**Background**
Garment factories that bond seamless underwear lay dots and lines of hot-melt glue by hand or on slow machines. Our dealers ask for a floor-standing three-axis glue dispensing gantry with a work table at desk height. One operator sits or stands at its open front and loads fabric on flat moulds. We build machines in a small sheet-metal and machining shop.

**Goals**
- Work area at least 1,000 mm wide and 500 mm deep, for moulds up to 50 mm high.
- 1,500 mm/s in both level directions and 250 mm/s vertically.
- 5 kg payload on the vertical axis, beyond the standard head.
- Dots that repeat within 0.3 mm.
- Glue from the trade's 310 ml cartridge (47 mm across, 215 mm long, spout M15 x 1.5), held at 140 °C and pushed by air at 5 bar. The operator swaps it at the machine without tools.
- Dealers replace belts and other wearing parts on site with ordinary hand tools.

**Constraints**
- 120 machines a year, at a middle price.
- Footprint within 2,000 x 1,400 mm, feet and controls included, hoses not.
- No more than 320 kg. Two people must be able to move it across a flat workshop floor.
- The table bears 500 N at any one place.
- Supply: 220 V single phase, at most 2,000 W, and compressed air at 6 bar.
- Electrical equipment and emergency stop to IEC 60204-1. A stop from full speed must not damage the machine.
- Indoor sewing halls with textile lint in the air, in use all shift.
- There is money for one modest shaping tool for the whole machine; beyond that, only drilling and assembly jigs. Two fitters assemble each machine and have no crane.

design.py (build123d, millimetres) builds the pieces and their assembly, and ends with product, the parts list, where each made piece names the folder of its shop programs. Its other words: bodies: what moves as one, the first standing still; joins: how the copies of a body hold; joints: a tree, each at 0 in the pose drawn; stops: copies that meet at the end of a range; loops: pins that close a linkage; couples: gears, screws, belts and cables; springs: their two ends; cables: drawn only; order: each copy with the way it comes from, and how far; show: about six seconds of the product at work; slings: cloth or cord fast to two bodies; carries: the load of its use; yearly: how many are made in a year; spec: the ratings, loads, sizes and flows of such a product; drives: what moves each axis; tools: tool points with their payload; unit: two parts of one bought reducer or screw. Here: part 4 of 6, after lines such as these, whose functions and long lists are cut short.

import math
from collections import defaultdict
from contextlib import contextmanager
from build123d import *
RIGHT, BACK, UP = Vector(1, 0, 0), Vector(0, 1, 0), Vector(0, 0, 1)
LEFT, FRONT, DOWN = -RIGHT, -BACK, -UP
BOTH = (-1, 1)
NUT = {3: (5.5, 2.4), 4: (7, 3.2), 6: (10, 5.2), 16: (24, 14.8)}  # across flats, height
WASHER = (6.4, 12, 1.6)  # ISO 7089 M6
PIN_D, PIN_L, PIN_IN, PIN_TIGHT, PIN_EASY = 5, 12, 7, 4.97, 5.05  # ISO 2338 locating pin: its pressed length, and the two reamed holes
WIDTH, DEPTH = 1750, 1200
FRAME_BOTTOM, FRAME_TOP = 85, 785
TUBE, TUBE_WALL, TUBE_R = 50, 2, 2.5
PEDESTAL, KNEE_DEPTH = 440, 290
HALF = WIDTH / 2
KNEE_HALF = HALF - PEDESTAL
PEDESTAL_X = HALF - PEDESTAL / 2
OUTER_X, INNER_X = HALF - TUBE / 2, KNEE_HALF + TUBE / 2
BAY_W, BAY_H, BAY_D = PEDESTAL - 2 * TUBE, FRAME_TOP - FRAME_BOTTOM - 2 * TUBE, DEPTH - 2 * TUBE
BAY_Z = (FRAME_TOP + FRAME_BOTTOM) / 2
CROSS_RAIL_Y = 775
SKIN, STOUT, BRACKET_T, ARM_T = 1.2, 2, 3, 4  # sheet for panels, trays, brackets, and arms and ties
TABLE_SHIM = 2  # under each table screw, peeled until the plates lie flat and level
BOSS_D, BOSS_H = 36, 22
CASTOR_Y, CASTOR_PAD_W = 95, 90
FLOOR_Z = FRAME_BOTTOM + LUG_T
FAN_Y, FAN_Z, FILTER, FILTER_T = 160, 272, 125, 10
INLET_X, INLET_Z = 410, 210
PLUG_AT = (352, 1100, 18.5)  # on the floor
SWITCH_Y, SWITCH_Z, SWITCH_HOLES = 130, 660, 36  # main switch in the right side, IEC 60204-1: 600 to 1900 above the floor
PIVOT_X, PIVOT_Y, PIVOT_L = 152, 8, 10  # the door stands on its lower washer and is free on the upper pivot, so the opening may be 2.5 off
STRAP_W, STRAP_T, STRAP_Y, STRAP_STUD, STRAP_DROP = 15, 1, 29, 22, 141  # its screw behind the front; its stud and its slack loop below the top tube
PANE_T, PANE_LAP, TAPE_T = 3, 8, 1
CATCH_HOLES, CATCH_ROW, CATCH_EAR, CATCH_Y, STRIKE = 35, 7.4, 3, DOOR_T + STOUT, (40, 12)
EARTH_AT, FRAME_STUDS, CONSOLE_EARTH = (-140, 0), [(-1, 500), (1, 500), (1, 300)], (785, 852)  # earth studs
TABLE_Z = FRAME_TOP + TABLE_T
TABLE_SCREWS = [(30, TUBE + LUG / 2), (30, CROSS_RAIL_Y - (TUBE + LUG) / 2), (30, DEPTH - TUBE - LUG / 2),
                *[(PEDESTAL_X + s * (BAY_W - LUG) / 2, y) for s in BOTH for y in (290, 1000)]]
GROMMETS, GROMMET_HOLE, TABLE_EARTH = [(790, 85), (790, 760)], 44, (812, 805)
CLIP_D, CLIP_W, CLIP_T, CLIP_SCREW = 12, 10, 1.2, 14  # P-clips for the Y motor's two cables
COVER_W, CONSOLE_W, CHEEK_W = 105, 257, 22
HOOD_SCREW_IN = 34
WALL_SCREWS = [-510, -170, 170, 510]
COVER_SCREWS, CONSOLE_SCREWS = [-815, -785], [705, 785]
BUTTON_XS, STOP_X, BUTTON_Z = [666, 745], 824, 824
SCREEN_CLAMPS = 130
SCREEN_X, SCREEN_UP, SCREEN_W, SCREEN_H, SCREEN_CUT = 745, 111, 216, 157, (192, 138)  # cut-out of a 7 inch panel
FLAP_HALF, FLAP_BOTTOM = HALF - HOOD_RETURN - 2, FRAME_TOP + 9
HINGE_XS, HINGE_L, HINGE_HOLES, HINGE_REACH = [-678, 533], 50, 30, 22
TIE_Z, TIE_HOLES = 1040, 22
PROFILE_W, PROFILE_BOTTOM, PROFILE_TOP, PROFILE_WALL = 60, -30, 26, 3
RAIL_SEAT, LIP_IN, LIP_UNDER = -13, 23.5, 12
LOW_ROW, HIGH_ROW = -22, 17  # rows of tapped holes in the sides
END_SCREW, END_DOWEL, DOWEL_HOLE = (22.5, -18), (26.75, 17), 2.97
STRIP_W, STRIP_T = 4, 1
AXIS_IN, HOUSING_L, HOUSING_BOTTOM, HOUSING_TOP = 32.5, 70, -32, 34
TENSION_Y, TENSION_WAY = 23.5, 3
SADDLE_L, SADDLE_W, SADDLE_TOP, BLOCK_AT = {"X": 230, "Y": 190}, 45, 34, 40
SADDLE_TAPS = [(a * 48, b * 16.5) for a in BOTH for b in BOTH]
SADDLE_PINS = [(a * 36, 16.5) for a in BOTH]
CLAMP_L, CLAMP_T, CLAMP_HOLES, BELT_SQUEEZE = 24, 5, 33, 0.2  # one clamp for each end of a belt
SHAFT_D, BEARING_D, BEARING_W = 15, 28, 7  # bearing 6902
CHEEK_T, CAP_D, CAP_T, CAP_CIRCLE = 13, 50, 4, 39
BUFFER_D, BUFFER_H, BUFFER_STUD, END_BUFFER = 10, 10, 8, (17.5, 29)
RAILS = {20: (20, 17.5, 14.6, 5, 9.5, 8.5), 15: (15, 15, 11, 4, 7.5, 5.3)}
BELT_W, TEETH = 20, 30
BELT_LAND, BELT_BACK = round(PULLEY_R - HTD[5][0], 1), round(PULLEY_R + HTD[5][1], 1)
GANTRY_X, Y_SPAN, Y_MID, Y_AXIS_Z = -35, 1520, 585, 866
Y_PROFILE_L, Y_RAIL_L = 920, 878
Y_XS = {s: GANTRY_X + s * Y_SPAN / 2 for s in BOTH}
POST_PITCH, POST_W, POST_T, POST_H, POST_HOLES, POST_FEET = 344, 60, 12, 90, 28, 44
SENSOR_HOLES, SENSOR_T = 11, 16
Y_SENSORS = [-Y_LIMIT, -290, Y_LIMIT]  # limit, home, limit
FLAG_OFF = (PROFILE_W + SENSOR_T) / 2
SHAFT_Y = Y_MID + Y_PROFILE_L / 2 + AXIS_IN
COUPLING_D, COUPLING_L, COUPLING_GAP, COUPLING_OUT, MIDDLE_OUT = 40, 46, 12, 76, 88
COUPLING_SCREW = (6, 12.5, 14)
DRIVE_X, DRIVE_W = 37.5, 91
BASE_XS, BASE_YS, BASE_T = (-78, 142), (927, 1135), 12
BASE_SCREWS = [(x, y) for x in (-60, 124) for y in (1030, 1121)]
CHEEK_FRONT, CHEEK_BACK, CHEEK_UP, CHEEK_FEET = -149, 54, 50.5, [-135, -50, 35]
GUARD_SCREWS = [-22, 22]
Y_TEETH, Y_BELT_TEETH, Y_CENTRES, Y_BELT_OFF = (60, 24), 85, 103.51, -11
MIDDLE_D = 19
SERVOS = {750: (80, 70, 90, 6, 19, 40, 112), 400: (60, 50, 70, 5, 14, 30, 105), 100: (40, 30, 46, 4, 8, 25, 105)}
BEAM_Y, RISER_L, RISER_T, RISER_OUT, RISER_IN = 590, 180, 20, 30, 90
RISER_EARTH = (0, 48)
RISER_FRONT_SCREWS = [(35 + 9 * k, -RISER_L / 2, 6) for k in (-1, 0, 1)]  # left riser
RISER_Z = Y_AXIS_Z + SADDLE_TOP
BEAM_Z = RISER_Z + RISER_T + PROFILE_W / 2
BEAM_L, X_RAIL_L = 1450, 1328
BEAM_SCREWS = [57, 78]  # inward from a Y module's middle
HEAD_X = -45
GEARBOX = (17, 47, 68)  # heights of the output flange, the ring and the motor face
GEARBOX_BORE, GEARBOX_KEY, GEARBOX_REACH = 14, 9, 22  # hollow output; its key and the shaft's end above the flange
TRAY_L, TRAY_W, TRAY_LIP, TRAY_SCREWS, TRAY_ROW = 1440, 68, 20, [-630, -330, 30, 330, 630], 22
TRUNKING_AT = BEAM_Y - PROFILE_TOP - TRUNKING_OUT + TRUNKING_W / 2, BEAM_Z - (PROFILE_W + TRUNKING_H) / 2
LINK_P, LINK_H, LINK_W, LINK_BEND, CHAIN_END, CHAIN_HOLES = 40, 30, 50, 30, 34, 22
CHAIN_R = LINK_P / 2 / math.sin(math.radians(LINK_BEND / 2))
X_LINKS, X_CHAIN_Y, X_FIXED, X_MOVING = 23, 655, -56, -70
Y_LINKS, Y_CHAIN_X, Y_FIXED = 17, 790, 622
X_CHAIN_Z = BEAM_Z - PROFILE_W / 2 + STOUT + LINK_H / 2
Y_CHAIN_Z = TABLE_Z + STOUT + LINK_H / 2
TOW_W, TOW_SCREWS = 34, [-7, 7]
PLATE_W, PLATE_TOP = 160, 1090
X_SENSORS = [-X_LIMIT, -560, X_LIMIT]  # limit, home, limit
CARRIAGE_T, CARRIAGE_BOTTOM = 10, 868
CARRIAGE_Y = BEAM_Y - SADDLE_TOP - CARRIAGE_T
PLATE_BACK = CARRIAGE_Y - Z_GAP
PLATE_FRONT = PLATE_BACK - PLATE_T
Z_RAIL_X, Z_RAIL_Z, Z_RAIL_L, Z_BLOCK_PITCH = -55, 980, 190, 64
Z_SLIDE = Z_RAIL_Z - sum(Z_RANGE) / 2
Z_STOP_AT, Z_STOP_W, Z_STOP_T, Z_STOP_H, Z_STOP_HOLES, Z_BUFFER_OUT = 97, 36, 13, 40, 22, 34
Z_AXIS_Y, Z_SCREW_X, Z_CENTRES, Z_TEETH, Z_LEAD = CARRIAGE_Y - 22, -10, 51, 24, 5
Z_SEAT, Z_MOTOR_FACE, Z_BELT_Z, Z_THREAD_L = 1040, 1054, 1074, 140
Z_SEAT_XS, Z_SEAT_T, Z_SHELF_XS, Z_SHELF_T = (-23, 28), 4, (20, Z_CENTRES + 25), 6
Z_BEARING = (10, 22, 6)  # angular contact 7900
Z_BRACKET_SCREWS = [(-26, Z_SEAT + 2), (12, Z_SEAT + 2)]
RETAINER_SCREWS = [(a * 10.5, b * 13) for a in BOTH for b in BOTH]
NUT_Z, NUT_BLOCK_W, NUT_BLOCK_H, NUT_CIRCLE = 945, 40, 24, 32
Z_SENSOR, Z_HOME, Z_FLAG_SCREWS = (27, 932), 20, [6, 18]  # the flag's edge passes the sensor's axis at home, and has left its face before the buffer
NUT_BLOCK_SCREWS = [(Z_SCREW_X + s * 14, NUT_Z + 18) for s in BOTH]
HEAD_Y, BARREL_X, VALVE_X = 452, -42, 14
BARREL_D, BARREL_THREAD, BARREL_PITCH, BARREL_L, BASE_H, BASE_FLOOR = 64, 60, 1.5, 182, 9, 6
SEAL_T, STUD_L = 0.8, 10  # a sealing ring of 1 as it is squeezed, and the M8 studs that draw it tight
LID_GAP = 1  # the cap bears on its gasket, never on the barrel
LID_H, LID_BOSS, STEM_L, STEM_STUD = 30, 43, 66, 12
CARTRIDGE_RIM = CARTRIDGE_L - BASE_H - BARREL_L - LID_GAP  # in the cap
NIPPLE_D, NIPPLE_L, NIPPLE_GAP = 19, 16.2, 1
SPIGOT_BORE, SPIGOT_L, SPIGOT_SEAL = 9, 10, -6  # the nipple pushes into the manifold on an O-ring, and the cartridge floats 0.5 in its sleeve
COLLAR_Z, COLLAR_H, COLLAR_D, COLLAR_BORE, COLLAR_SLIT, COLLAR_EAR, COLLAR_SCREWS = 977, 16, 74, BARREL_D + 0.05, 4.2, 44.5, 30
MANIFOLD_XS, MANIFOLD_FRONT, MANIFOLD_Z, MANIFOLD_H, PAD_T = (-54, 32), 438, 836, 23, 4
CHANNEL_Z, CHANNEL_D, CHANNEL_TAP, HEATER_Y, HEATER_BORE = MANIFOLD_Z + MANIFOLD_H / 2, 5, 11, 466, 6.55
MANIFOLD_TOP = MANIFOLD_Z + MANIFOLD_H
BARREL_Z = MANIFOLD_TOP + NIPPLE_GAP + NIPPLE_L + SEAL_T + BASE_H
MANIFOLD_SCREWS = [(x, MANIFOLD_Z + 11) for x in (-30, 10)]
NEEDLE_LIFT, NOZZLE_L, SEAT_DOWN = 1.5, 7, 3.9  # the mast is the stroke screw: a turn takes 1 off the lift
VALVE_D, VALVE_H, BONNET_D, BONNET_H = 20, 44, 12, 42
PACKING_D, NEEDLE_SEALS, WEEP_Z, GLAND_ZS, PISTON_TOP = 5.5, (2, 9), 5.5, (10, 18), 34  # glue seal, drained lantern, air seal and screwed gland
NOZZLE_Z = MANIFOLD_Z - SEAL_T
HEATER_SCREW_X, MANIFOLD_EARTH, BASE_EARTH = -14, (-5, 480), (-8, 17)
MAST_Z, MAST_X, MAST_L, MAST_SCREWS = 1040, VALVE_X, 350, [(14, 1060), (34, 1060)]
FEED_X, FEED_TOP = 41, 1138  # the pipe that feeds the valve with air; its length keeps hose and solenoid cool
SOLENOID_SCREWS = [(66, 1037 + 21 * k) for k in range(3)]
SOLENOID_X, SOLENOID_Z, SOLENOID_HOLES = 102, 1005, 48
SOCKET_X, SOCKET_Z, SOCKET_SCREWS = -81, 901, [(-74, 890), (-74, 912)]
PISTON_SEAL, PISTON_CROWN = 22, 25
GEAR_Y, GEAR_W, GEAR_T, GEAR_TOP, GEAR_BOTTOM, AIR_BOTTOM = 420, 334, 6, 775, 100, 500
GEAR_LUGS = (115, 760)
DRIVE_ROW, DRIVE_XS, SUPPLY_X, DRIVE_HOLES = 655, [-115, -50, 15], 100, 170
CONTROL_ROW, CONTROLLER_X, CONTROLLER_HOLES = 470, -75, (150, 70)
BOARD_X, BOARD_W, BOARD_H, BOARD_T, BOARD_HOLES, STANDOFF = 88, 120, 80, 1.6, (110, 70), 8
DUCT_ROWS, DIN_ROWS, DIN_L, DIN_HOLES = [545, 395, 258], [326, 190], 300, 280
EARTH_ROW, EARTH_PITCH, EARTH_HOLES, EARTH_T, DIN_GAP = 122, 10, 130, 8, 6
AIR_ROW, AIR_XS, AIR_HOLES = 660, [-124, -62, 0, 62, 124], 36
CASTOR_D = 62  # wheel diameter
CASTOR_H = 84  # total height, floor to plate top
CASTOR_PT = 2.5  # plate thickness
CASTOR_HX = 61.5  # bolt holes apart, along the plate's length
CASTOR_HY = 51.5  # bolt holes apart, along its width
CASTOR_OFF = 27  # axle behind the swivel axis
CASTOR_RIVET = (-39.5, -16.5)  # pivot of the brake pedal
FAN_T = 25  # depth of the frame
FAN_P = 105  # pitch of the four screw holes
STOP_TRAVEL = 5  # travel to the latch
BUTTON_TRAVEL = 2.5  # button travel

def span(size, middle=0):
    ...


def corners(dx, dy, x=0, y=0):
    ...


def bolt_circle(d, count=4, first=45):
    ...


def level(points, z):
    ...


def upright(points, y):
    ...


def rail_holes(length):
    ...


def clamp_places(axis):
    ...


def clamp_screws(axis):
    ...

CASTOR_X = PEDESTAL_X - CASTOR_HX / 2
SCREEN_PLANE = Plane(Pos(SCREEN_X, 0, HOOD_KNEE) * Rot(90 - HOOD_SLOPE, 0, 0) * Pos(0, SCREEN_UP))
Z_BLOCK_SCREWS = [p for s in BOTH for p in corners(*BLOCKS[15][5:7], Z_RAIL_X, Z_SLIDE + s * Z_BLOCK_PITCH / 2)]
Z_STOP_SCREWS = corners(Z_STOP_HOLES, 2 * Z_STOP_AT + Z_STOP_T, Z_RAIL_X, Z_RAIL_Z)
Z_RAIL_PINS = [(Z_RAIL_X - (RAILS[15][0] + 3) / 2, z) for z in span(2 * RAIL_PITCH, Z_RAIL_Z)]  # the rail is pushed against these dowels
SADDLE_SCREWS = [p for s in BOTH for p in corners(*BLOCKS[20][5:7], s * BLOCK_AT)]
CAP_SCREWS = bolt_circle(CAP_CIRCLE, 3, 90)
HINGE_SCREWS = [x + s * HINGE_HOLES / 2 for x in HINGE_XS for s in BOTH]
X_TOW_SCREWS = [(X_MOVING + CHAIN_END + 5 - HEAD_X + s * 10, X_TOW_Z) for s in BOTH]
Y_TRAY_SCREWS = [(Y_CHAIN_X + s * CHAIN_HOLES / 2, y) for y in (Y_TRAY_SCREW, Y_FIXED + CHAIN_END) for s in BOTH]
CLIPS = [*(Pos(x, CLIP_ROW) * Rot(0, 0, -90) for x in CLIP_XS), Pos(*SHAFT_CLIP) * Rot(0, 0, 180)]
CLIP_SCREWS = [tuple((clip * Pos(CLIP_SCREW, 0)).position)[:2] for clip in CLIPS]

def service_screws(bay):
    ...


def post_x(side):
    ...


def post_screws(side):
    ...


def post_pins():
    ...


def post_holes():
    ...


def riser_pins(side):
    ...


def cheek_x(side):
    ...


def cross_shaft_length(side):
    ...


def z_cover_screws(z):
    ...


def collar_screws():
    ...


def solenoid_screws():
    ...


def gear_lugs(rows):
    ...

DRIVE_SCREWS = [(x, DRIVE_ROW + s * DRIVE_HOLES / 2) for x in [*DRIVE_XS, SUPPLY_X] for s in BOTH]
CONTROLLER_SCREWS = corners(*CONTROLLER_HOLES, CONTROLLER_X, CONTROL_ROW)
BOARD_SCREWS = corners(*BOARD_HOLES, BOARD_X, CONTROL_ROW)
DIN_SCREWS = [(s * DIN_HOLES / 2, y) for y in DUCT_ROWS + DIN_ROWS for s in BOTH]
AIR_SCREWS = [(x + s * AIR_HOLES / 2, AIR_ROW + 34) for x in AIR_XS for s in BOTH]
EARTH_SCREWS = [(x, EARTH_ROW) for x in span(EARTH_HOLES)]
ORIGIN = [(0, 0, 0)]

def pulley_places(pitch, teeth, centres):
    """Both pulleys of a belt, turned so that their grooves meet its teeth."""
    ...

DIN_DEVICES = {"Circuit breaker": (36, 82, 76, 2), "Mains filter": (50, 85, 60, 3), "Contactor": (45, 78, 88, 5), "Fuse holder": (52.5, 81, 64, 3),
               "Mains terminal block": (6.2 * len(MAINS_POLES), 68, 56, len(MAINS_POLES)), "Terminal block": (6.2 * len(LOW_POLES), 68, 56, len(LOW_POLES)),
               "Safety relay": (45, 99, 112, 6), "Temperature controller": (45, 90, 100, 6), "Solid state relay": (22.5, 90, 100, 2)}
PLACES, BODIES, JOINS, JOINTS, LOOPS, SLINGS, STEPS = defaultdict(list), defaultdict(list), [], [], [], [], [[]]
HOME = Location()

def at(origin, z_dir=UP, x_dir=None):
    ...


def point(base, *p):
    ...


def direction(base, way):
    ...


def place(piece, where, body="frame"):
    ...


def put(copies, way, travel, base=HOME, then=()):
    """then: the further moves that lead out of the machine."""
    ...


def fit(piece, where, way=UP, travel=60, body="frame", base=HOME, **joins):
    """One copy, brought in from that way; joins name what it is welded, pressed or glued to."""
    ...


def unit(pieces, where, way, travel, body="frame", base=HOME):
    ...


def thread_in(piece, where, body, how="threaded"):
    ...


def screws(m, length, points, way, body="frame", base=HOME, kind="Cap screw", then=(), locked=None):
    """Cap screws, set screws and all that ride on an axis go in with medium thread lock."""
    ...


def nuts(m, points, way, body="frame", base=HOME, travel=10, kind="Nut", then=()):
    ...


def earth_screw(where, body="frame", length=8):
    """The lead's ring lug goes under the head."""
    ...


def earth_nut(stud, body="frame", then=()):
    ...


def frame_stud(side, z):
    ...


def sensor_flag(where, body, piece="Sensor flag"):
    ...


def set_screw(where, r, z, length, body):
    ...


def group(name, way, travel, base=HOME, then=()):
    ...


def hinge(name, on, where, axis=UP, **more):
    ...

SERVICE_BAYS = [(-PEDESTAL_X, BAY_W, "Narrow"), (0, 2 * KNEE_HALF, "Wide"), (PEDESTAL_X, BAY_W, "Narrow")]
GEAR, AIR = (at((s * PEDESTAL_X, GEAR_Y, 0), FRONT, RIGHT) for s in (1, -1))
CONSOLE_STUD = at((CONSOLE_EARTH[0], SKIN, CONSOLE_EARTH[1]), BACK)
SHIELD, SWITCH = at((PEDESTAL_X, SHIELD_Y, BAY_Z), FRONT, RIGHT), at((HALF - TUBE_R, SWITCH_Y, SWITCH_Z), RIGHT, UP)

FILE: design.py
def weld_body():
    """MIG fillets at the tubes, stitch welds at the panels; powder coated as one."""
    low, high, rear, knee = FRAME_BOTTOM + TUBE / 2, FRAME_TOP - TUBE / 2, DEPTH - TUBE / 2, KNEE_DEPTH + TUBE / 2
    side, inner, posts, top_side, top_inner = {}, {}, {}, {}, {}
    back = fit("Bottom rear tube", at((0, rear, low), UP, LEFT))
    for s in BOTH:
        side[s] = fit("Bottom side tube", at((s * OUTER_X, DEPTH / 2, low), UP, BACK * s), weld=[back])
        sill = fit("Sill tube", Pos(s * PEDESTAL_X, TUBE / 2, low), weld=[side[s]])
        inner[s] = fit("Bottom inner tube", at((s * INNER_X, (DEPTH - TUBE) / 2, low), DOWN * s, BACK), weld=[back, sill])
        for y, tube_end in ((TUBE / 2, sill), (rear, back)):
            fit("Foot boss", Pos(s * OUTER_X, y, FRAME_BOTTOM - BOSS_H), DOWN, weld=[side[s], tube_end])
        for y in (CASTOR_Y, DEPTH - CASTOR_Y):
            fit("Castor pad", at((s * PEDESTAL_X, y, FRAME_BOTTOM), UP, RIGHT * s), DOWN, weld=[side[s], inner[s]])
        fit("Pedestal floor", Pos(s * PEDESTAL_X, DEPTH / 2, FLOOR_Z), weld=[side[s], inner[s], sill, back])
        for x, y, under in [(OUTER_X, TUBE / 2, [side[s], sill]), (OUTER_X, rear, [side[s], back]), (INNER_X, TUBE / 2, [inner[s], sill]), (INNER_X, knee, [inner[s]]), (INNER_X, rear, [back])]:
            posts[s * x, y] = fit("Upright tube", at((s * x, y, BAY_Z), RIGHT, UP), weld=under)
    posts_at = lambda x=None, y=None: [copy for (px, py), copy in posts.items() if px == x or py == y]
    cross = fit("Cross tube", Pos(0, knee, low), FRONT, 400, weld=inner.values())
    fit("Middle floor", Pos(0, (DEPTH + KNEE_DEPTH) / 2, FLOOR_Z), DOWN, weld=[cross, back, *inner.values()])
    front = fit("Top front tube", Pos(0, TUBE / 2, high), weld=posts_at(y=TUBE / 2))
    top_back = fit("Top rear tube", at((0, rear, high), UP, LEFT), weld=posts_at(y=rear))
    for s in BOTH:
        top_side[s] = fit("Top side tube", at((s * OUTER_X, DEPTH / 2, high), UP, BACK * s), weld=[front, top_back, *posts_at(s * OUTER_X)])
        top_inner[s] = fit("Top inner tube", at((s * INNER_X, DEPTH / 2, high), UP, BACK), weld=[front, top_back, posts[s * INNER_X, knee]])
    top_cross = [fit("Cross tube", Pos(0, y, high), weld=top_inner.values()) for y in (knee, CROSS_RAIL_Y)]
    for s in BOTH:
        for (x, y), carrier in zip(TABLE_SCREWS, [front, top_cross[1], top_back, *[top_inner[s]] * 2, *[top_side[s]] * 2]):
            fit("Table lug", Pos(s * x, y, FRAME_TOP - TABLE_SHIM), weld=[carrier])
    for base, rows, carriers in ((GEAR, GEAR_LUGS, [inner[1], side[1], top_inner[1], top_side[1]]), (AIR, GEAR_LUGS[1:], [top_side[-1], top_inner[-1]])):
        for (x, y), carrier in zip(gear_lugs(rows), carriers):
            fit("Lug", Pos(x, y, -GEAR_T), DOWN, base=base, weld=[carrier])
    for middle, bay, _ in SERVICE_BAYS:
        for x, z in service_screws(bay):
            fit("Lug", at((middle + x, DEPTH - TUBE_R, BAY_Z + z), BACK, LEFT), BACK, weld=[posts[middle + math.copysign(bay + TUBE, x) / 2, rear]])
    for x, z in service_screws(BAY_W):
        fit("Lug", Pos(x, z), base=SHIELD, weld=[posts[OUTER_X if x > 0 else INNER_X, TUBE / 2]])
    for s in BOTH:
        fit("Switch panel" if s > 0 else "Side panel", at((s * (HALF - TUBE_R), DEPTH / 2, BAY_Z), LEFT * s, BACK), RIGHT * s, weld=[side[s], top_side[s], *posts_at(s * OUTER_X)])
        fit("Fan panel" if s > 0 else "Recess side panel", at((s * (KNEE_HALF + TUBE_R), (KNEE_DEPTH + TUBE) / 2, BAY_Z), RIGHT * s, BACK), LEFT * s,
            weld=[inner[s], top_inner[s], *posts_at(s * INNER_X)[:2]])
    fit("Recess back panel", at((0, KNEE_DEPTH + TUBE_R, BAY_Z), FRONT, RIGHT), FRONT, 320, weld=[cross, top_cross[0], *posts_at(y=knee)])
    for s, z in FRAME_STUDS:
        stud, = put([place("Earth stud", frame_stud(s, z))], BACK, 20, then=[LEFT * s * 150, FRONT * 300])
        JOINS.append([stud, posts[s * OUTER_X, TUBE / 2], "weld"])


def gland(where, then=()):
    fit("Cable gland", HOME, UP, 20, base=where)
    put([place("Gland nut", where * at((0, 0, -SKIN), DOWN))], DOWN, 100, where, then)


def set_rivet_nuts():
    def crimp(name, points, way, carrier, then=()):
        JOINS.extend([nut, carrier, "crimp"] for nut in put([place(f"{name} rivet nut", at(p, way)) for p in points], way, 20, then=then))

    for k, s in enumerate(BOTH, 1):
        sill = f"Sill tube-{k}"
        crimp("Castor", [(x, CASTOR_Y - 1.5 * CASTOR_HY, FRAME_BOTTOM) for x in span(CASTOR_HX, s * CASTOR_X)], DOWN, sill)
        crimp("Catch", [(x, CATCH_Y + CATCH_ROW, FRAME_BOTTOM + TUBE) for x in span(CATCH_HOLES, s * PEDESTAL_X)], UP, sill, [FRONT * 50])
        for e, carrier in zip(BOTH, ("Top front tube-1", sill)):
            crimp("Pivot", [(s * (PEDESTAL_X + PIVOT_X), PIVOT_Y, BAY_Z - e * BAY_H / 2)], UP * e, carrier, [FRONT * 50])
        crimp("Hood", [(s * PEDESTAL_X, STRAP_Y, FRAME_TOP - TUBE)], DOWN, "Top front tube-1", [FRONT * 50])
        crimp("Hood", [(s * (HALF - HOOD_SCREW_IN), DEPTH / 2 + y, FRAME_TOP) for y in WALL_SCREWS], UP, f"Top side tube-{k}")
    crimp("Hood", [(x, HOOD_SCREW_IN, FRAME_TOP) for x in COVER_SCREWS + CONSOLE_SCREWS], UP, "Top front tube-1")
    crimp("Hood", [(x, DEPTH - HINGE_REACH, FRAME_TOP) for x in HINGE_SCREWS], UP, "Top rear tube-1")
    for s, z in FRAME_STUDS:
        earth_nut(frame_stud(s, z), then=[LEFT * s * 150, FRONT * 300])


def fit_feet_and_fan():
    for s in BOTH:
        for y in (TUBE / 2, DEPTH - TUBE / 2):
            with group(f"foot {len(PLACES['Levelling foot']) + 1}", DOWN, 30):
                JOINS.append([*unit(["Foot sole", "Levelling foot"], Pos(s * OUTER_X, y, 0), UP, 0), "glue"])  # as sold
                nuts(16, [(s * OUTER_X, y, FRAME_BOTTOM - BOSS_H - NUT[16][1])], UP, travel=35)
        for y in (CASTOR_Y - CASTOR_HY, DEPTH - CASTOR_Y):  # the front ones stand half under the sill
            seat, name = Pos(s * CASTOR_X, y, FRAME_BOTTOM), f"castor {len(PLACES['Castor plate']) + 1}"
            put([place("Castor plate", seat), place("Castor fork", seat, name), place("Castor pedal", seat, f"{name} brake"), place("Castor wheel", seat, f"{name} wheel")], DOWN, 30)
            hinge(name, "frame", seat)
            hinge(f"{name} wheel", name, seat * Pos(-CASTOR_OFF, 0, CASTOR_D / 2 - CASTOR_H), BACK)
            hinge(f"{name} brake", name, seat * Pos(CASTOR_RIVET[0], 0, CASTOR_RIVET[1]), FRONT, range=[0, 25])
            for row in span(CASTOR_HY):
                screws(6, 16 if y + row < TUBE else 10, [(x, row, -CASTOR_PT) for x in span(CASTOR_HX)], DOWN, base=seat, kind="Button screw", then=[BACK * row, DOWN * 100])
    wall = at((KNEE_HALF + TUBE_R, FAN_Y, FAN_Z), LEFT, FRONT)
    fan = wall * Pos(0, 0, -SKIN - FAN_T)
    put([place("Fan frame", fan), place("Fan rotor", fan, "fan")], RIGHT, 100, then=[FRONT * 300])
    hinge("fan", "frame", fan)
    fit("Fan filter", HOME, base=wall)
    put([place("Fan guard", fan * Pos(0, 0, -1))], RIGHT, 100, then=[FRONT * 300])
    screws(4, 40, level(corners(FAN_P, FAN_P), FILTER_T - 5), UP, base=wall, then=[LEFT * 100, FRONT * 300], locked=False)
    nuts(4, level(corners(FAN_P, FAN_P), -SKIN - FAN_T - 1), DOWN, base=wall, kind="Lock nut", then=[RIGHT * 100, FRONT * 300])
    gland(at((INLET_X, KNEE_DEPTH + TUBE_R, INLET_Z), FRONT), [UP * 700])
    fit("Mains plug", at(PLUG_AT, BACK, RIGHT), BACK, 200)


DIN_LAYOUT = [["Safety relay", "Terminal block", "Temperature controller", "Temperature controller", "Solid state relay", "Solid state relay"],
              ["Circuit breaker", "Mains filter", "Contactor", "Contactor", "Mains terminal block", "Fuse holder"]]
TERMINALS = {}

def fit_switchgear():
    put([place("Main switch", SWITCH)], LEFT, 100, then=[UP * 200])
    put([place("Main switch plate", SWITCH), place("Main switch knob", SWITCH, "main switch")], RIGHT, 30)
    screws(4, 16, level(corners(SWITCH_HOLES, SWITCH_HOLES), 5), UP, base=SWITCH, locked=False)
    hinge("main switch", "frame", SWITCH, range=[0, 90])
    with group("switchgear", FRONT, 8, then=[UP * 720]):
        fit("Switchgear plate", GEAR)
        for row in DUCT_ROWS + DIN_ROWS:
            fit("DIN rail" if row in DIN_ROWS else "Wiring duct", Pos(0, row), base=GEAR)
        for x in DRIVE_XS:
            fit("Servo drive", Pos(x, DRIVE_ROW), base=GEAR)
        fit("Power supply", Pos(SUPPLY_X, DRIVE_ROW), base=GEAR)
        fit("Motion controller", Pos(CONTROLLER_X, CONTROL_ROW), base=GEAR)
        fit("Earth bar", HOME, base=GEAR)
        put([place("Toothed washer", GEAR * Pos(*p)) for p in level(EARTH_SCREWS, EARTH_T)], FRONT, 15)
        screws(4, 16, level(EARTH_SCREWS, EARTH_T + 0.5), UP, base=GEAR, locked=False)
        screws(4, 8, level(DIN_SCREWS, 1) + level(DRIVE_SCREWS + CONTROLLER_SCREWS, 2), UP, base=GEAR, kind="Button screw")
        put([place("Standoff", GEAR * Pos(*p)) for p in BOARD_SCREWS], FRONT, 60)
        fit("Interface board", Pos(BOARD_X, CONTROL_ROW, STANDOFF), base=GEAR)
        screws(3, 6, level(BOARD_SCREWS, STANDOFF + BOARD_T), UP, base=GEAR, locked=False)
        for number, (row, devices) in enumerate(zip(DIN_ROWS, DIN_LAYOUT), 1):
            x = (DIN_GAP - sum(DIN_DEVICES[name][0] + DIN_GAP for name in devices)) / 2
            for name in devices:
                width, height, depth, poles = DIN_DEVICES[name]
                copy = fit(name, Pos(x + width / 2, row), UP, 30, base=GEAR, snap=[f"DIN rail-{number}"])
                TERMINALS[copy] = {s: [(x + (k + 0.5) * width / poles, row + s * (height / 2 - 6), depth - 21) for k in range(poles)] for s in BOTH}
                x += width + DIN_GAP
    for row, out in zip(GEAR_LUGS, ([FRONT * 180, UP * 120, FRONT * 300], [UP * 100])):
        screws(6, 12, level(gear_lugs([row]), 0), UP, base=GEAR, kind="Button screw", then=out)
    with group("air set", UP, 320):
        fit("Air plate", AIR)
        for x, name in zip(AIR_XS, ["Air shutoff valve", "Filter regulator", "Pressure regulator", "Pressure switch", "Pressure regulator"]):
            fit(name, Pos(x, AIR_ROW), base=AIR)
        screws(4, 8, level(AIR_SCREWS, 2), UP, base=AIR, kind="Button screw")
    screws(6, 12, level(gear_lugs(GEAR_LUGS[1:]), 0), UP, base=AIR, kind="Button screw")


def fit_table():
    for s, name in zip(BOTH, ("Left", "Right")):
        put([place("Table shim", Pos(s * x, y, FRAME_TOP - TABLE_SHIM)) for x, y in TABLE_SCREWS], UP, 20)
        with group(f"{name.lower()} table", UP, 40):
            plate = fit(f"{name} table plate", Pos(0, 0, TABLE_Z))
            if s < 0:
                locating_pins(level(post_pins(), TABLE_Z), plate)
            put([place("Post", at((post_x(s), Y_MID + k * POST_PITCH, TABLE_Z), UP, FRONT * s)) for k in (-1, 0, 1)], UP, 20)
            if s < 0:
                screws(6, 25, level(post_screws(s), FRAME_TOP), DOWN)
            else:
                put([place("Post washer", at(p, DOWN)) for p in level(post_screws(s), FRAME_TOP)], DOWN, 10)
                screws(6, 30, level(post_screws(s), FRAME_TOP - WASHER[2]), DOWN)
        screws(6, 25, [(s * x, y, TABLE_Z) for x, y in TABLE_SCREWS], UP, kind="Countersunk screw")
    for x, y in GROMMETS:
        fit("Grommet", Pos(x, y, TABLE_Z), snap=[plate])
    earth_screw(Pos(*TABLE_EARTH, TABLE_Z))
    put([place("Cable clip", Pos(0, 0, TABLE_Z) * clip) for clip in CLIPS], UP, 20)
    screws(4, 10, level(CLIP_SCREWS, TABLE_Z + 2 * CLIP_T + 0.2), UP, kind="Button screw", locked=True)


def locating_pins(points, carrier, body="frame", base=HOME):
    pins = put([place("Locating pin", base * Pos(x, y, z - PIN_IN), body) for x, y, z in points], UP, 60, base)
    JOINS.extend([pin, carrier, "press"] for pin in pins)


def bearing(where, way, inner_body, outer_body, kind="Bearing"):
    return put([place(f"{kind} inner ring", where, inner_body), place(f"{kind} outer ring", where, outer_body)], way, 70, where)


def capped_bearings(base, width, shaft, turning):
    """A bearing and its cap on each side of a shaft along y."""
    for s in BOTH:
        face = base * at((0, s * width / 2, 0), BACK * s, LEFT * s)
        inner, _ = bearing(face * Pos(0, 0, -CHEEK_T), UP, turning, "frame")
        JOINS.append([inner, shaft, "press"])
        fit("Bearing cap", HOME, base=face)
        screws(4, 10, level(CAP_SCREWS, CAP_T), UP, base=face, kind="Button screw", locked=True)


def idler_end(name, end, wheel, fixed):
    fit("Idler housing", end, body=fixed)
    with group(f"{name} pulley", LEFT, 80, end):
        idler = fit("Idler pulley", wheel, body=name)
        fit("Idler sleeve", Pos(0, 0, -5.5), UP, 30, fixed, wheel)
        for s in BOTH:
            _, outer = bearing(wheel * at((0, 0, s * 5.5), UP * s), UP, fixed, name)
            JOINS.append([outer, idler, "press"])
    put([place("Idler spacer", wheel * at((0, 0, s * 12.5), UP * s), fixed) for s in BOTH], LEFT, 60, end)
    fit("Idler axle", HOME, UP, 70, fixed, wheel)
    screws(5, 35, [(HOUSING_L - AXIS_IN - 6, s * TENSION_Y, 0) for s in BOTH], RIGHT, fixed, end)
    hinge(name, fixed, wheel, DOWN)


def y_drive_end(end, wheel, side):
    seat = wheel * Rot(0, 90 + 90 * side, 0)
    fit("Y drive housing", end)
    fit("Y drive pulley", HOME, BACK, 80, "y shaft", wheel)
    with group(f"pulley shaft {len(PLACES['Y drive pulley'])}", UP, 80, seat):
        shaft = fit("Pulley shaft", seat, body="y shaft")
        fit("Pulley key", HOME, BACK, 10, "y shaft", seat)
    capped_bearings(end, PROFILE_W, shaft, "y shaft")
    set_screw(wheel, SHAFT_D / 2 + 2, 0, 10, "y shaft")


def x_drive_end(end, wheel, _):
    seat = wheel * Rot(0, 180, 0)
    flange_face = seat * Pos(0, 0, PROFILE_W / 2)
    motor = flange_face * Pos(0, 0, GEARBOX[2]) * Rot(180, 0, 0)
    circle = bolt_circle(SERVOS[400][2])
    housing = fit("X drive housing", end, body="bridge")
    lower, _ = bearing(flange_face * Pos(0, 0, CHEEK_T - BEARING_W - PROFILE_W), UP, "x pulley", "bridge")
    fit("X drive pulley", HOME, BACK, 80, "x pulley", wheel)
    with group("x pulley shaft", UP, 80):
        shaft = fit("X pulley shaft", seat, body="x pulley")
        fit("Pulley key", HOME, BACK, 10, "x pulley", seat)
    upper, seated = bearing(flange_face * Pos(0, 0, -CHEEK_T), UP, "x pulley", "bridge")
    JOINS.extend([inner, shaft, "press"] for inner in (lower, upper))
    JOINS.append([seated, housing, "glue"])  # retaining compound, cured with the shaft standing free on its lower bearing
    fit("Pulley key", Pos(0, (GEARBOX_BORE - SHAFT_D) / 2, GEARBOX_KEY), BACK, 10, "x pulley", flange_face)
    put([*(place(f"Gearbox {name}", flange_face, "bridge") for name in ("flange", "ring", "adapter")),
         place("Gearbox output", flange_face, "x pulley"), place("Gearbox input", flange_face, "x rotor")], UP, 50)
    for x, y in circle:
        screws(5, 16, [(x, y, 8)], UP, "bridge", flange_face, then=[direction(flange_face, Vector(x, y) * 3)])
    set_screw(wheel, SHAFT_D / 2 + 2, 0, 10, "x pulley")
    put([place("X motor", motor, "bridge"), place("X motor flange", motor, "bridge"), place("X motor rotor", motor, "x rotor")], UP, 40)
    JOINS.append(["Gearbox input-1", "X motor rotor-1", "clamp"])
    screws(5, 16, level(circle, -8), DOWN, "bridge", motor)
    hinge("x pulley", "bridge", flange_face)
    hinge("x rotor", "bridge", motor, DOWN)


def belt_module(axis, base, length, rail_length, saddle_x, fixed, moving, idler, drive_end, side=0):
    centres = length + 2 * AXIS_IN
    lay = base * at((-centres / 2, 0, 0), FRONT, RIGHT)
    saddle = base * Pos(saddle_x, 0)
    profile = fit("Beam" if axis == "X" else "Y profile", base, body=fixed)
    fit(f"{axis} rail", Pos(0, 0, RAIL_SEAT), body=fixed, base=base)
    screws(5, 16, level(rail_holes(rail_length), RAIL_SEAT + 9), UP, fixed, base)
    for s in BOTH:
        fit(f"{axis} rail block", Pos(s * BLOCK_AT, 0, RAIL_SEAT), RIGHT * s, length / 2 + 20, moving, saddle)
    carrier = fit("Long saddle" if axis == "X" else "Saddle", HOME, body=moving, base=saddle)
    locating_pins(level(SADDLE_PINS, SADDLE_TOP), carrier, moving, saddle)
    screws(5, 16, level(SADDLE_SCREWS, SADDLE_TOP - 6), UP, moving, saddle)
    for s, wheel in zip(BOTH, pulley_places(5, (TEETH, TEETH), centres)):
        end = base * Pos(s * centres / 2, 0) * Rot(0, 0, 90 - 90 * s)
        for y in span(2 * END_DOWEL[0]):
            fit("Dowel", at((-AXIS_IN - 7, y, END_DOWEL[1]), RIGHT), RIGHT, 15, fixed, end, press=[profile])
        with group(f"{idler} end" if s < 0 else idler.replace("idler", "drive end"), RIGHT, 20, end):
            if s < 0:
                idler_end(idler, end, lay * wheel, fixed)
            else:
                drive_end(end, lay * wheel, side)
            if axis == "Y":
                put([place("Buffer", end * at((-AXIS_IN, e * END_BUFFER[0], END_BUFFER[1]), LEFT)) for e in BOTH], LEFT, 12, end)
        screws(5, 75, [(HOUSING_L - AXIS_IN - 6, y, END_SCREW[1]) for y in span(2 * END_SCREW[0])], RIGHT, fixed, end)
    thread_in(f"{axis} belt", lay, fixed)
    seat = BELT_BACK - BELT_SQUEEZE
    put([place("Long belt clamp" if axis == "X" else "Belt clamp", saddle * Pos(x, 0, seat), moving) for x in clamp_places(axis)], UP, 60, saddle)
    screws(4, 12, level(clamp_screws(axis), seat + CLAMP_T), UP, moving, saddle, "Button screw")


def y_module(side, name):
    base = at((Y_XS[side], Y_MID, Y_AXIS_Z), UP, BACK)
    with group(f"{name} module", RIGHT * side, 100):
        belt_module("Y", base, Y_PROFILE_L, Y_RAIL_L, 0, "frame", "bridge", f"{name} idler", y_drive_end, side)
        for x in Y_SENSORS if side > 0 else []:
            sensor(base * at((x, PROFILE_W / 2, HIGH_ROW), BACK, LEFT), "frame")
    screws(5, 12, [(post_x(side), Y_MID + k * POST_PITCH + y, TABLE_Z + z) for k in (-1, 0, 1) for y, z in post_holes()], LEFT * side, then=[LEFT * side * 10, UP * 200])


def sensor(where, body):
    fit("Proximity sensor", HOME, UP, 30, body, where)
    screws(3, 20, [(x, 0, SENSOR_T) for x in span(SENSOR_HOLES)], UP, body, where)


def coupling(x, green=0):
    """Slides onto the shaft to its left; gives its two hubs."""
    middle, turns = at((x, SHAFT_Y, Y_AXIS_Z), RIGHT, BACK), (Rot(180, 0, 90), HOME)
    hubs = [place("Green coupling hub" if s == green else "Coupling hub", middle * turn, "y shaft") for s, turn in zip(BOTH, turns)]
    with group(f"coupling {len(PLACES['Coupling spider']) + 1}", RIGHT, 25):
        put([*hubs, place("Coupling spider", middle, "y shaft")], RIGHT, 0)
        for turn in turns:
            screws(5, 16, [COUPLING_SCREW], RIGHT, "y shaft", middle * turn)
    return hubs


def y_drive():
    lay = at((DRIVE_X + Y_BELT_OFF, SHAFT_Y, Y_AXIS_Z), RIGHT, FRONT)
    large, small = (lay * p for p in pulley_places(5, Y_TEETH, Y_CENTRES))
    face = Pos(0, 0, -Y_BELT_OFF - DRIVE_W / 2)
    motor = lay * Pos(Y_CENTRES, 0) * face * Rot(0, 0, 180)
    circle = bolt_circle(SERVOS[750][2])

    def cheek(name, side):
        fit(name, at((cheek_x(side), SHAFT_Y, Y_AXIS_Z), UP, BACK), RIGHT * side, 80)
        screws(5, 16, [(cheek_x(side), SHAFT_Y + y, TABLE_Z + 6) for y in CHEEK_FEET], DOWN)

    with group("y drive", RIGHT, 25):
        fit("Drive base", Pos(0, 0, TABLE_Z))
        cheek("Motor cheek", -1)
        put([place("Y motor", motor), place("Y motor rotor", small * face, "y rotor")], LEFT, 50)
        screws(6, 30, level(circle, -8), DOWN, base=motor)
        nuts(6, level(circle, CHEEK_T), UP, base=motor)
        fit("Motor pulley", small, RIGHT, 40, "y rotor")
        set_screw(small, MIDDLE_D / 2 + 2.5, -16.5, 5, "y rotor")
        with group("middle shaft", RIGHT, 60):
            shaft = fit("Middle shaft", large * Pos(0, 0, -Y_BELT_OFF), body="y shaft")
            fit("Middle key", HOME, BACK, 10, "y shaft", large)
            fit("Large pulley", large, LEFT, 100, "y shaft")
            set_screw(large, MIDDLE_D / 2, -16.5, 10, "y shaft")
        thread_in("Reduction belt", lay, "frame")  # endless: slipped over the pulleys with the motor slid back
        cheek("Outer cheek", 1)
        capped_bearings(at((DRIVE_X, SHAFT_Y, Y_AXIS_Z), UP, BACK), DRIVE_W, shaft, "y shaft")
        fit("Belt guard", Pos(DRIVE_X, SHAFT_Y, Y_AXIS_Z), UP, 110)
        for y, way in ((CHEEK_FRONT - SKIN, FRONT), (CHEEK_BACK + SKIN, BACK)):
            screws(4, 8, [(cheek_x(s), SHAFT_Y + y, Y_AXIS_Z + z) for s in BOTH for z in GUARD_SCREWS], way, kind="Button screw", locked=True)
    screws(6, 20, level(BASE_SCREWS, TABLE_Z + BASE_T), UP)
    hinge("y shaft", "frame", large, DOWN)
    hinge("y rotor", "frame", small, DOWN)


def fit_y_axis():
    """The shaft line goes together from left to right."""
    y_module(-1, "left")
    hubs = coupling(Y_XS[-1] + COUPLING_OUT, -1)
    fit("Left cross shaft", at((DRIVE_X - MIDDLE_OUT - (COUPLING_GAP + cross_shaft_length(-1)) / 2, SHAFT_Y, Y_AXIS_Z), RIGHT), RIGHT, 25, "y shaft")
    hubs += coupling(DRIVE_X - MIDDLE_OUT)
    y_drive()
    hubs += coupling(DRIVE_X + MIDDLE_OUT)
    fit("Right cross shaft", at((DRIVE_X + MIDDLE_OUT + (COUPLING_GAP + cross_shaft_length(1)) / 2, SHAFT_Y, Y_AXIS_Z), RIGHT), RIGHT, 25, "y shaft")
    hubs += coupling(Y_XS[1] - COUPLING_OUT, 1)
    y_module(1, "right")
    shafts = ["Pulley shaft-1", "Left cross shaft-1", "Middle shaft-1", "Right cross shaft-1", "Pulley shaft-2"]
    JOINS.extend([hub, shafts[(k + 1) // 2], "clamp"] for k, hub in enumerate(hubs))


def fit_bridge():
    base = at((GANTRY_X, BEAM_Y, BEAM_Z), FRONT, RIGHT)
    with group("beam", UP, 60):
        belt_module("X", base, BEAM_L, X_RAIL_L, HEAD_X - GANTRY_X, "bridge", "carriage", "x idler", x_drive_end)
        for s, name in zip(BOTH, ("Left", "Right")):
            fit("Wear strip", Pos(0, s * (LIP_IN + STRIP_W / 2), PROFILE_TOP - STRIP_T / 2), UP, 20, "bridge", base, glue=["Beam-1"])
            with group(f"{name.lower()} riser", DOWN, 20):
                foot = Pos(Y_XS[s], Y_MID, RISER_Z)
                locating_pins(level(riser_pins(s), RISER_T), fit(f"{name} riser", foot, body="bridge"), "bridge", foot)
            screws(6, 20, [(Y_XS[s] - s * x, BEAM_Y - LOW_ROW, RISER_Z + 8) for x in BEAM_SCREWS], DOWN, "bridge")
            fit("Buffer", at((Y_XS[s] - s * RISER_IN, CARRIAGE_Y + CARRIAGE_T / 2, RISER_Z + RISER_T / 2), LEFT * s), LEFT * s, 12, "bridge")
        screws(3, 6, RISER_FRONT_SCREWS, FRONT, "bridge", Pos(Y_XS[-1], Y_MID, RISER_Z), "Button screw")
        sensor_flag(at((Y_XS[1] - FLAG_OFF, Y_MID, RISER_Z), DOWN, FRONT), "bridge", "Long sensor flag")
        earth_screw(Pos(Y_XS[1], Y_MID, RISER_Z) * Pos(*RISER_EARTH, RISER_T), "bridge")
        for x in X_SENSORS:
            sensor(base * at((x, -PROFILE_W / 2, HIGH_ROW), FRONT, RIGHT), "bridge")
        fit("Sensor trunking", Pos(0, *TRUNKING_AT), DOWN, 20, "bridge", glue=["Beam-1"])
        fit("X chain tray", HOME, UP, 70, "bridge")
        screws(4, 8, [(x, TRAY_ROW, PROFILE_BOTTOM - STOUT) for x in TRAY_SCREWS], DOWN, "bridge", base, "Button screw")
    screws(5, 16, [(Y_XS[s] + x, Y_MID + y, RISER_Z + 8) for s in BOTH for y, x in SADDLE_TAPS], UP, "bridge")


HEAD = Pos(HEAD_X, 0, 0)
Z_ENDS = []


def fit_z_axis():
    seat = HEAD * Pos(Z_SCREW_X, Z_AXIS_Y, Z_SEAT)
    nut, motor, lay = seat * Pos(0, 0, NUT_Z - Z_SEAT), seat * Pos(Z_CENTRES, 0, Z_MOTOR_FACE - Z_SEAT), seat * Pos(0, 0, Z_BELT_Z - Z_SEAT)
    guide, top, flat = HEAD * at((Z_RAIL_X, CARRIAGE_Y, Z_RAIL_Z), FRONT, UP), 2 * Z_BEARING[2], Rot(0, 0, 180)
    with group("carriage plate", FRONT, 60):
        plate = fit("Carriage plate", HEAD, body="carriage")
        for p in upright(Z_RAIL_PINS, CARRIAGE_Y + CARRIAGE_T - 1):
            fit("Dowel", at(p, FRONT), FRONT, 15, "carriage", HEAD, press=[plate])
        sensor_flag(HEAD * at((0, CARRIAGE_Y + CARRIAGE_T, BEAM_Z - FLAG_OFF), BACK, RIGHT), "carriage")
    screws(5, 12, [(x, CARRIAGE_Y + 6, BEAM_Z + z) for x, z in SADDLE_TAPS], FRONT, "carriage", HEAD)
    fit("Z rail", guide, FRONT, body="carriage")
    screws(4, 16, level(rail_holes(Z_RAIL_L), RAILS[15][1] - RAILS[15][5]), UP, "carriage", guide)
    for s in BOTH:
        fit("Z rail block", Pos(Z_SLIDE - Z_RAIL_Z + s * Z_BLOCK_PITCH / 2, 0), RIGHT, Z_RAIL_L, "head", guide)
    for s in BOTH:
        with group(f"z stop {BOTH.index(s) + 1}", FRONT, 60):
            fit("Z stop", Pos(s * (Z_STOP_AT + Z_STOP_T / 2), 0) * Rot(0, 0, 90), body="carriage", base=guide)
            face = guide * at((s * Z_STOP_AT, 0, Z_BUFFER_OUT), LEFT * s)
            if s > 0:
                Z_ENDS.append(fit("Buffer", HOME, UP, 12, "carriage", face))
                continue
            nuts(4, ORIGIN, UP, "carriage", face)  # locks the steel stop screw, which is set to keep the nozzle 1.2 over the table
            Z_ENDS.extend(screws(4, 20, [(0, 0, BUFFER_H - 4)], UP, "carriage", face))
    screws(5, 20, upright(Z_STOP_SCREWS, CARRIAGE_Y + CARRIAGE_T), BACK, "carriage", HEAD, then=[BACK * 150, UP * 400])
    sensor(HEAD * at((Z_SENSOR[0], CARRIAGE_Y, Z_SENSOR[1]), FRONT, UP), "carriage")
    with group("z drive", FRONT, 60):
        fit("Z bracket", seat, body="carriage")
        for z in (0, Z_BEARING[2]):
            bearing(seat * Pos(0, 0, z), UP, "z screw", "carriage", "Z bearing")
        fit("Bearing retainer", Pos(0, 0, top), body="carriage", base=seat)
        screws(3, 8, level(RETAINER_SCREWS, top + STOUT), UP, "carriage", seat)
        with group("ball screw", DOWN, 50):
            put([place("Ball screw", seat * flat, "z screw"), place("Ball nut", nut, "head")], UP, 0)
            fit("Ball nut housing", nut, UP, 140, "head")
            screws(4, 16, level(bolt_circle(NUT_CIRCLE), -10), DOWN, "head", nut)
            fit("Z flag", Pos(NUT_BLOCK_W / 2, 0), RIGHT, 20, "head", nut)
            screws(3, 6, [(NUT_BLOCK_W / 2 + SKIN, 0, z) for z in Z_FLAG_SCREWS], RIGHT, "head", nut, "Button screw")
        fit("Bearing lock nut", Pos(0, 0, top), UP, 35, "z screw", seat)
        put([place("Z motor", motor, "carriage"), place("Z motor rotor", motor * flat, "z rotor")], DOWN, 40)
        screws(4, 20, level(bolt_circle(SERVOS[100][2]), -8), DOWN, "carriage", motor)
        nuts(4, level(bolt_circle(SERVOS[100][2]), Z_SHELF_T), UP, "carriage", motor)
        for x, body in ((0, "z screw"), (Z_CENTRES, "z rotor")):
            fit("Z pulley", Pos(x, 0) * flat, UP, 25, body, lay)
            set_screw(lay * Pos(x, 0) * flat, 3.5, -10, 5, body)
            hinge(body, "carriage", lay * Pos(x, 0))
        thread_in("Z belt", lay, "carriage")  # endless: it goes on together with the second pulley
    screws(5, 12, upright(Z_BRACKET_SCREWS, CARRIAGE_Y + CARRIAGE_T - 6), BACK, "carriage", HEAD)
    fit("Z belt cover", HEAD, body="carriage")
    screws(3, 8, z_cover_screws(PLATE_TOP + SKIN), UP, "carriage", HEAD)


VALVE, BARREL_AT = HEAD * Pos(VALVE_X, HEAD_Y, MANIFOLD_TOP), HEAD * Pos(BARREL_X, HEAD_Y, BARREL_Z)
LID = BARREL_AT * Pos(0, 0, BARREL_L + LID_GAP)
STEM_TOP = LID * Pos(0, 0, LID_BOSS + SEAL_T + STEM_L) * Rot(0, 0, 60)
PIPE_TOP = HEAD * Pos(FEED_X, HEAD_Y, FEED_TOP) * Rot(0, 0, 100)
BASE_STUD = BARREL_AT * at((*BASE_EARTH, -BASE_H - BASE_FLOOR), DOWN)


def fit_valve():
    on = dict(body="head", base=VALVE)
    for seal in ("Sealing ring", "Air sealing ring"):
        fit(seal, Pos(0, 0, -SEAL_T), **on)
    fit("Valve body", HOME, **on)
    for piece, z in zip(("Needle seal", "Seal bush", "Needle seal", "Packing gland"), (NEEDLE_SEALS[0], WEEP_Z, NEEDLE_SEALS[1], 0)):
        fit(piece, Pos(0, 0, z), **on)
    with group("needle", UP, 80):
        needle = fit("Valve needle", VALVE, body="needle")
        fit("Valve piston", VALVE, UP, 20, "needle", press=[needle])
        fit("Piston seal", Pos(0, 0, PISTON_SEAL), UP, 20, "needle", VALVE)
    fit("Needle spring", Pos(0, 0, PISTON_CROWN), **on)
    fit("Valve cap", Pos(0, 0, VALVE_H), **on)


def fit_barrel():
    on = dict(body="head", base=BARREL_AT)
    with group("barrel", UP, 220):
        base = fit("Barrel base", HOME, **on)
        earth_screw(BASE_STUD, "head", BASE_FLOOR)
        sleeve = fit("Heat sleeve", Pos(0, 0, -BASE_H), press=[base], **on)
        mat, jacket = (thread_in(piece, BARREL_AT, "head", "wound") for piece in ("Heater mat", "Insulating jacket"))
        JOINS.extend([[mat, sleeve, "glue"], [jacket, mat, "glue"]])
        fit("Barrel", HOME, UP, 180, clamp=["Barrel collar-1"], **on)
    screws(4, 16, [(BARREL_X + COLLAR_EAR, HEAD_Y - 8, COLLAR_Z)], FRONT, "head", HEAD)
    with group("cartridge", UP, 240):
        nipple = Pos(0, 0, -BASE_H - SEAL_T - NIPPLE_L)
        fit("Glue cartridge", Pos(0, 0, -BASE_H), **on)
        fit("Spout sealing ring", nipple * Pos(0, 0, NIPPLE_L), DOWN, 20, **on)
        fit("Outlet nipple", nipple, DOWN, 20, **on)
        fit("Nipple seal", nipple * Pos(0, 0, SPIGOT_SEAL), DOWN, 20, **on)
    with group("barrel cap", UP, 50):
        fit("Barrel cap", LID, body="head")
        fit("Cap gasket", Pos(0, 0, CARTRIDGE_RIM), DOWN, 50, "head", LID)
        for piece, where in (("Small sealing ring", LID * Pos(0, 0, LID_BOSS)), ("Air stem", LID * Pos(0, 0, LID_BOSS + SEAL_T)), ("Flow control", STEM_TOP)):
            fit(piece, where, body="head")


def fit_head():
    on = dict(body="head", base=HEAD)
    fit("Z spacer", HOME, FRONT, **on)
    with group("head plate", FRONT, 60):
        fit("Head plate", HOME, **on)
        fit("Barrel collar", Pos(BARREL_X, HEAD_Y, COLLAR_Z), FRONT, **on)
        screws(4, 10, upright(collar_screws(), PLATE_BACK - 4.5), BACK, **on)
        fit("Insulating pad", HOME, FRONT, **on)
        with group("manifold", FRONT, 60):
            fit("Manifold", HOME, **on)
            earth_screw(HEAD * Pos(*MANIFOLD_EARTH, MANIFOLD_TOP), "head")
            fit("Small sealing ring", at((MANIFOLD_XS[0], HEAD_Y, CHANNEL_Z), LEFT), LEFT, 10, **on)
            screws(6, 8, [(MANIFOLD_XS[0] - SEAL_T, HEAD_Y, CHANNEL_Z)], LEFT, kind="Button screw", **on)  # plugs the glue channel
            fit("Cartridge heater", at((MANIFOLD_XS[0], HEATER_Y, CHANNEL_Z), RIGHT), LEFT, 65, **on)
            screws(4, 5, [(HEATER_SCREW_X, HEATER_Y, CHANNEL_Z + 8.25)], UP, kind="Set screw", **on)
            fit("Thermocouple", at((MANIFOLD_XS[0], HEATER_Y + 12, CHANNEL_Z), LEFT), LEFT, 10, **on)
            elbow = fit("Air elbow", at((MANIFOLD_XS[1], HEAD_Y, CHANNEL_Z), RIGHT, UP), RIGHT, 10, **on)
            fit("Sealing ring", Pos(VALVE_X, HEAD_Y, NOZZLE_Z), DOWN, 10, **on)
            fit("Nozzle", Pos(VALVE_X, HEAD_Y, NOZZLE_Z), DOWN, 15, **on)
            fit_valve()
        screws(4, 20, upright(MANIFOLD_SCREWS, PLATE_BACK), BACK, **on)
        fit("Solenoid bracket", HOME, FRONT, **on)
        screws(4, 10, upright(SOLENOID_SCREWS, PLATE_FRONT - BRACKET_T), FRONT, **on)
        unit(["Solenoid valve", "Solenoid plug"], at((SOLENOID_X, PLATE_FRONT - BRACKET_T, SOLENOID_Z), FRONT, RIGHT), FRONT, 30, **on)
        screws(3, 20, upright(solenoid_screws(), PLATE_FRONT - BRACKET_T - 16), FRONT, **on)
        fit("Heater socket", at((SOCKET_X, PLATE_FRONT, SOCKET_Z), FRONT, RIGHT), FRONT, **on)
        screws(3, 20, upright(SOCKET_SCREWS, PLATE_FRONT - 16), FRONT, **on)
        fit("Mast bracket", HOME, FRONT, **on)
        screws(4, 10, upright(MAST_SCREWS, PLATE_FRONT - BRACKET_T), FRONT, **on)
    screws(4, 30, upright(Z_BLOCK_SCREWS, PLATE_FRONT), FRONT, **on)
    screws(5, 16, upright(NUT_BLOCK_SCREWS, PLATE_FRONT), FRONT, **on)
    fit_barrel()
    mast = lambda z: [(MAST_X, HEAD_Y, MAST_Z + z)]
    nuts(6, mast(0), DOWN, then=[FRONT * 60], **on)
    fit("Mast", Pos(0, 0, PISTON_TOP + NEEDLE_LIFT + MAST_L), UP, 160, "head", VALVE)  # screwed through the valve cap, and locked by the nuts at its bracket
    nuts(6, mast(BRACKET_T), UP, travel=210, **on)
    fit("Mast sleeve", Pos(*mast(BRACKET_T + NUT[6][1])[0]), UP, 210, **on)
    nuts(6, mast(BRACKET_T + NUT[6][1] + 90), UP, travel=120, **on)
    nuts(6, mast(140), UP, travel=120, kind="Lock nut", **on)
    pipe = fit("Feed pipe", Pos(FEED_X, HEAD_Y, CHANNEL_Z + 9), UP, 200, press=[elbow], **on)
    fit("Pipe elbow", PIPE_TOP, body="head", press=[pipe])


# Name, where the fixed pin lies, links, the moving pin's offset along the run, and the two bodies
CHAINS = [("y", at((Y_CHAIN_X, Y_FIXED, Y_CHAIN_Z), UP, BACK), Y_LINKS, 0, "frame", "bridge"),
          ("x", Pos(X_FIXED, X_CHAIN_Y, X_CHAIN_Z), X_LINKS, X_MOVING - X_FIXED, "bridge", "carriage")]


def chain_pins(links, offset):
    """The pins (x, z) of a chain that leaves the origin toward -x, rolls over and ends at x = offset."""
    def lay(run):
        pins = [(-k * LINK_P, 0) for k in range(int(run // LINK_P) + 1)]
        rest = run % LINK_P
        angle = math.acos((rest ** 2 + 2 * CHAIN_R ** 2 - LINK_P ** 2) / (2 * CHAIN_R * math.hypot(rest, CHAIN_R))) - math.atan2(rest, CHAIN_R)
        while angle < math.pi:
            pins.append((-run - CHAIN_R * math.sin(angle), CHAIN_R * (1 - math.cos(angle))))
            angle += math.radians(LINK_BEND)
        while len(pins) <= links:
            x, z = pins[-1]
            pins.append((x + math.sqrt(LINK_P ** 2 - (2 * CHAIN_R - z) ** 2), 2 * CHAIN_R))
        return pins[:links + 1]

    short, long = 0, links * LINK_P - math.pi * CHAIN_R
    while long - short > 1e-5:
        run = (short + long) / 2
        short, long = (run, long) if lay(run)[-1][0] > offset else (short, run)
    return lay(short)


def link_angles(links, offset):
    pins = chain_pins(links, offset)
    return [math.degrees(math.atan2(abs(b[1] - a[1]), a[0] - b[0])) for a, b in zip(pins, pins[1:])]


def link_bends(links, offset):
    angles = link_angles(links, offset)
    return [b - a for a, b in zip([0, *angles], angles)]


LINKS = defaultdict(list)


def fit_chains():
    fit("Y chain tray", Pos(0, 0, TABLE_Z), RIGHT, 100)
    screws(4, 8, level(Y_TRAY_SCREWS[:2], TABLE_Z + STOUT), UP, kind="Button screw")
    fit("Y tow arm", HOME, body="bridge")
    screws(4, 10, [(Y_XS[1] + x, Y_FIXED + CHAIN_END + 5, RISER_Z + RISER_T + ARM_T) for x in TOW_SCREWS], UP, "bridge", kind="Button screw")
    fit("X tow arm", HEAD, BACK, body="carriage")
    screws(4, 10, upright(X_TOW_SCREWS, CARRIAGE_Y + CARRIAGE_T + ARM_T), BACK, "carriage", HEAD)
    fixings = [(CHAIN_END, y, 3 - LINK_H / 2) for y in span(CHAIN_HOLES)]
    for axis, base, links, offset, fixed, moving in CHAINS:
        fit("Chain fixed end", base, body=fixed)
        screws(4, 12, fixings, UP, fixed, base, "Button screw", [UP * 50, BACK * 100, UP * 300] * (axis == "x"), locked=axis == "y")
        if axis == "x":
            nuts(4, [(x, y, -LINK_H / 2 - STOUT) for x, y, _ in fixings], DOWN, fixed, base, kind="Lock nut", then=[BACK * 80, UP * 400])
        body = fixed  # the first link never leaves the tray and the last stays level, so they count with their brackets
        for k, ((x, z), angle, bend) in enumerate(zip(chain_pins(links, offset), link_angles(links, offset), link_bends(links, offset))):
            where = base * Pos(x, 0, z) * Rot(0, angle, 0)
            if k == links - 1:
                LOOPS.append({"between": [body, moving], "at": point(where), "axis": direction(where, BACK)})
                body = moving
            elif k:
                hinge(f"{axis} link {k}", body, where, BACK, range=[round(-bend - 1, 1), round(LINK_BEND - bend + 1, 1)],
                      **{"limp" if k > 1 else "slack": True})
                body = f"{axis} link {k}"
            thread_in("Chain link", where, body)  # the chain comes snapped together, and is laid in as one
            LINKS[axis].append((body, where))
        end = base * Pos(offset, 0, 2 * CHAIN_R)
        thread_in("Chain moving end", end, moving)
        screws(4, 8, fixings, UP, moving, end, "Button screw")

def fit_controls():
    for x, name, kind, knob, stroke in [(BUTTON_XS[0], "start button", "Button", "plunger", BUTTON_TRAVEL), (BUTTON_XS[1], "reset button", "Button", "plunger", BUTTON_TRAVEL),
                                        (STOP_X, "stop button", "Stop", "head", STOP_TRAVEL)]:
        where = at((x, 0, BUTTON_Z), FRONT, RIGHT)
        put([place(f"{kind} body", where), place(f"{kind} {knob}", where, name)], FRONT, 45)
        fit(f"{kind} nut", where, BACK, 40)
        JOINTS.append({"name": name, "type": "slide", "on": "frame", "moves": name, "at": point(where), "axis": BACK, "range": [0, stroke]})
    put([place("Stop contacts", where)], BACK, 150, then=[UP * 400])
    screen = Location(SCREEN_PLANE)
    case, *front = unit(["Touchscreen", "Touchscreen face", "Touchscreen glass"], HOME, UP, 40, base=screen)
    JOINS.extend([copy, case, "glue"] for copy in front)  # as sold
    clear = [direction(screen, DOWN * 30), BACK * 200, UP * 400]
    for s in BOTH:
        for x in span(SCREEN_CLAMPS):
            where = screen * Rot(0, 0, 90 - 90 * s) * Pos(x, (SCREEN_CUT[1] - 1) / 2)
            put([place("Touchscreen clamp", where)], BACK, 4, where, clear)
            screws(4, 20, [(0, 5, -SKIN - 20)], DOWN, base=where, then=clear, locked=False)


def fit_hood():
    for s, wall, cover, width, fixings in ((-1, "Left wall", "Front cover", COVER_W, COVER_SCREWS), (1, "Right wall", "Console", CONSOLE_W, CONSOLE_SCREWS)):
        with group(wall.lower(), UP, 420):  # TIG welded along the sloping edge, then coated
            wall = fit(wall, HOME)
            cover = fit(cover, HOME, FRONT, weld=[wall])
            fit("Hood rib", Pos(s * (HALF - width + SKIN / 2), 0), LEFT * s, weld=[cover])
            if s > 0:
                stud, = put([place("Earth stud", CONSOLE_STUD)], BACK, 150, then=[UP * 400])
                JOINS.append([stud, cover, "weld"])
                earth_nut(CONSOLE_STUD, then=[BACK * 150, UP * 400])
            tape = fit("Wall window tape", Pos(s * (HALF - SKIN - TAPE_T / 2), 0), LEFT * s, glue=[wall])
            fit("Wall window", Pos(s * (HALF - SKIN - TAPE_T - PANE_T / 2), 0), LEFT * s, glue=[tape])
            if s > 0:
                fit_controls()
        feet, way_out = [(s * (HALF - HOOD_SCREW_IN), DEPTH / 2 + y) for y in WALL_SCREWS], [BACK * 60, UP * 220, LEFT * s * 15, UP * 300]
        put([place("Toothed washer", Pos(*p)) for p in level(feet, FRAME_TOP + SKIN)], UP, 13, then=way_out)  # they bite through the coat, and earth the wall
        screws(4, 12, level(feet, FRAME_TOP + SKIN + 0.5), UP, kind="Button screw", then=way_out)
        for x in fixings:
            screws(4, 12, [(x, HOOD_SCREW_IN, FRAME_TOP + SKIN)], UP, kind="Button screw", then=[UP * 20, BACK * 40, LEFT * s * 300, UP * 500])
    for x in HINGE_XS:
        unit(["Flap hinge", "Flap hinge leaf"], Pos(x, DEPTH, FRAME_TOP), UP, 60)
    screws(4, 12, [(x, DEPTH - HINGE_REACH, FRAME_TOP + 2) for x in HINGE_SCREWS], UP, kind="Button screw")
    # With its two tie screws out the flap folds down behind; it is screwed shut in use, and counts with the frame
    fit("Rear flap", HOME, BACK)
    screws(4, 8, [(x, DEPTH, FRAME_TOP + HINGE_REACH) for x in HINGE_SCREWS], BACK, kind="Button screw")
    nuts(4, [(x, DEPTH - SKIN - 2, FRAME_TOP + HINGE_REACH) for x in HINGE_SCREWS], FRONT)
    for s in BOTH:
        put([place("Tie plate", at((s * (FLAP_HALF + 1), DEPTH - SKIN, TIE_Z), FRONT, RIGHT))], FRONT, 60, then=[UP * 300])
        screws(4, 6, [(x, DEPTH, TIE_Z) for x in span(TIE_HOLES, s * (FLAP_HALF + 1))], BACK, kind="Button screw")
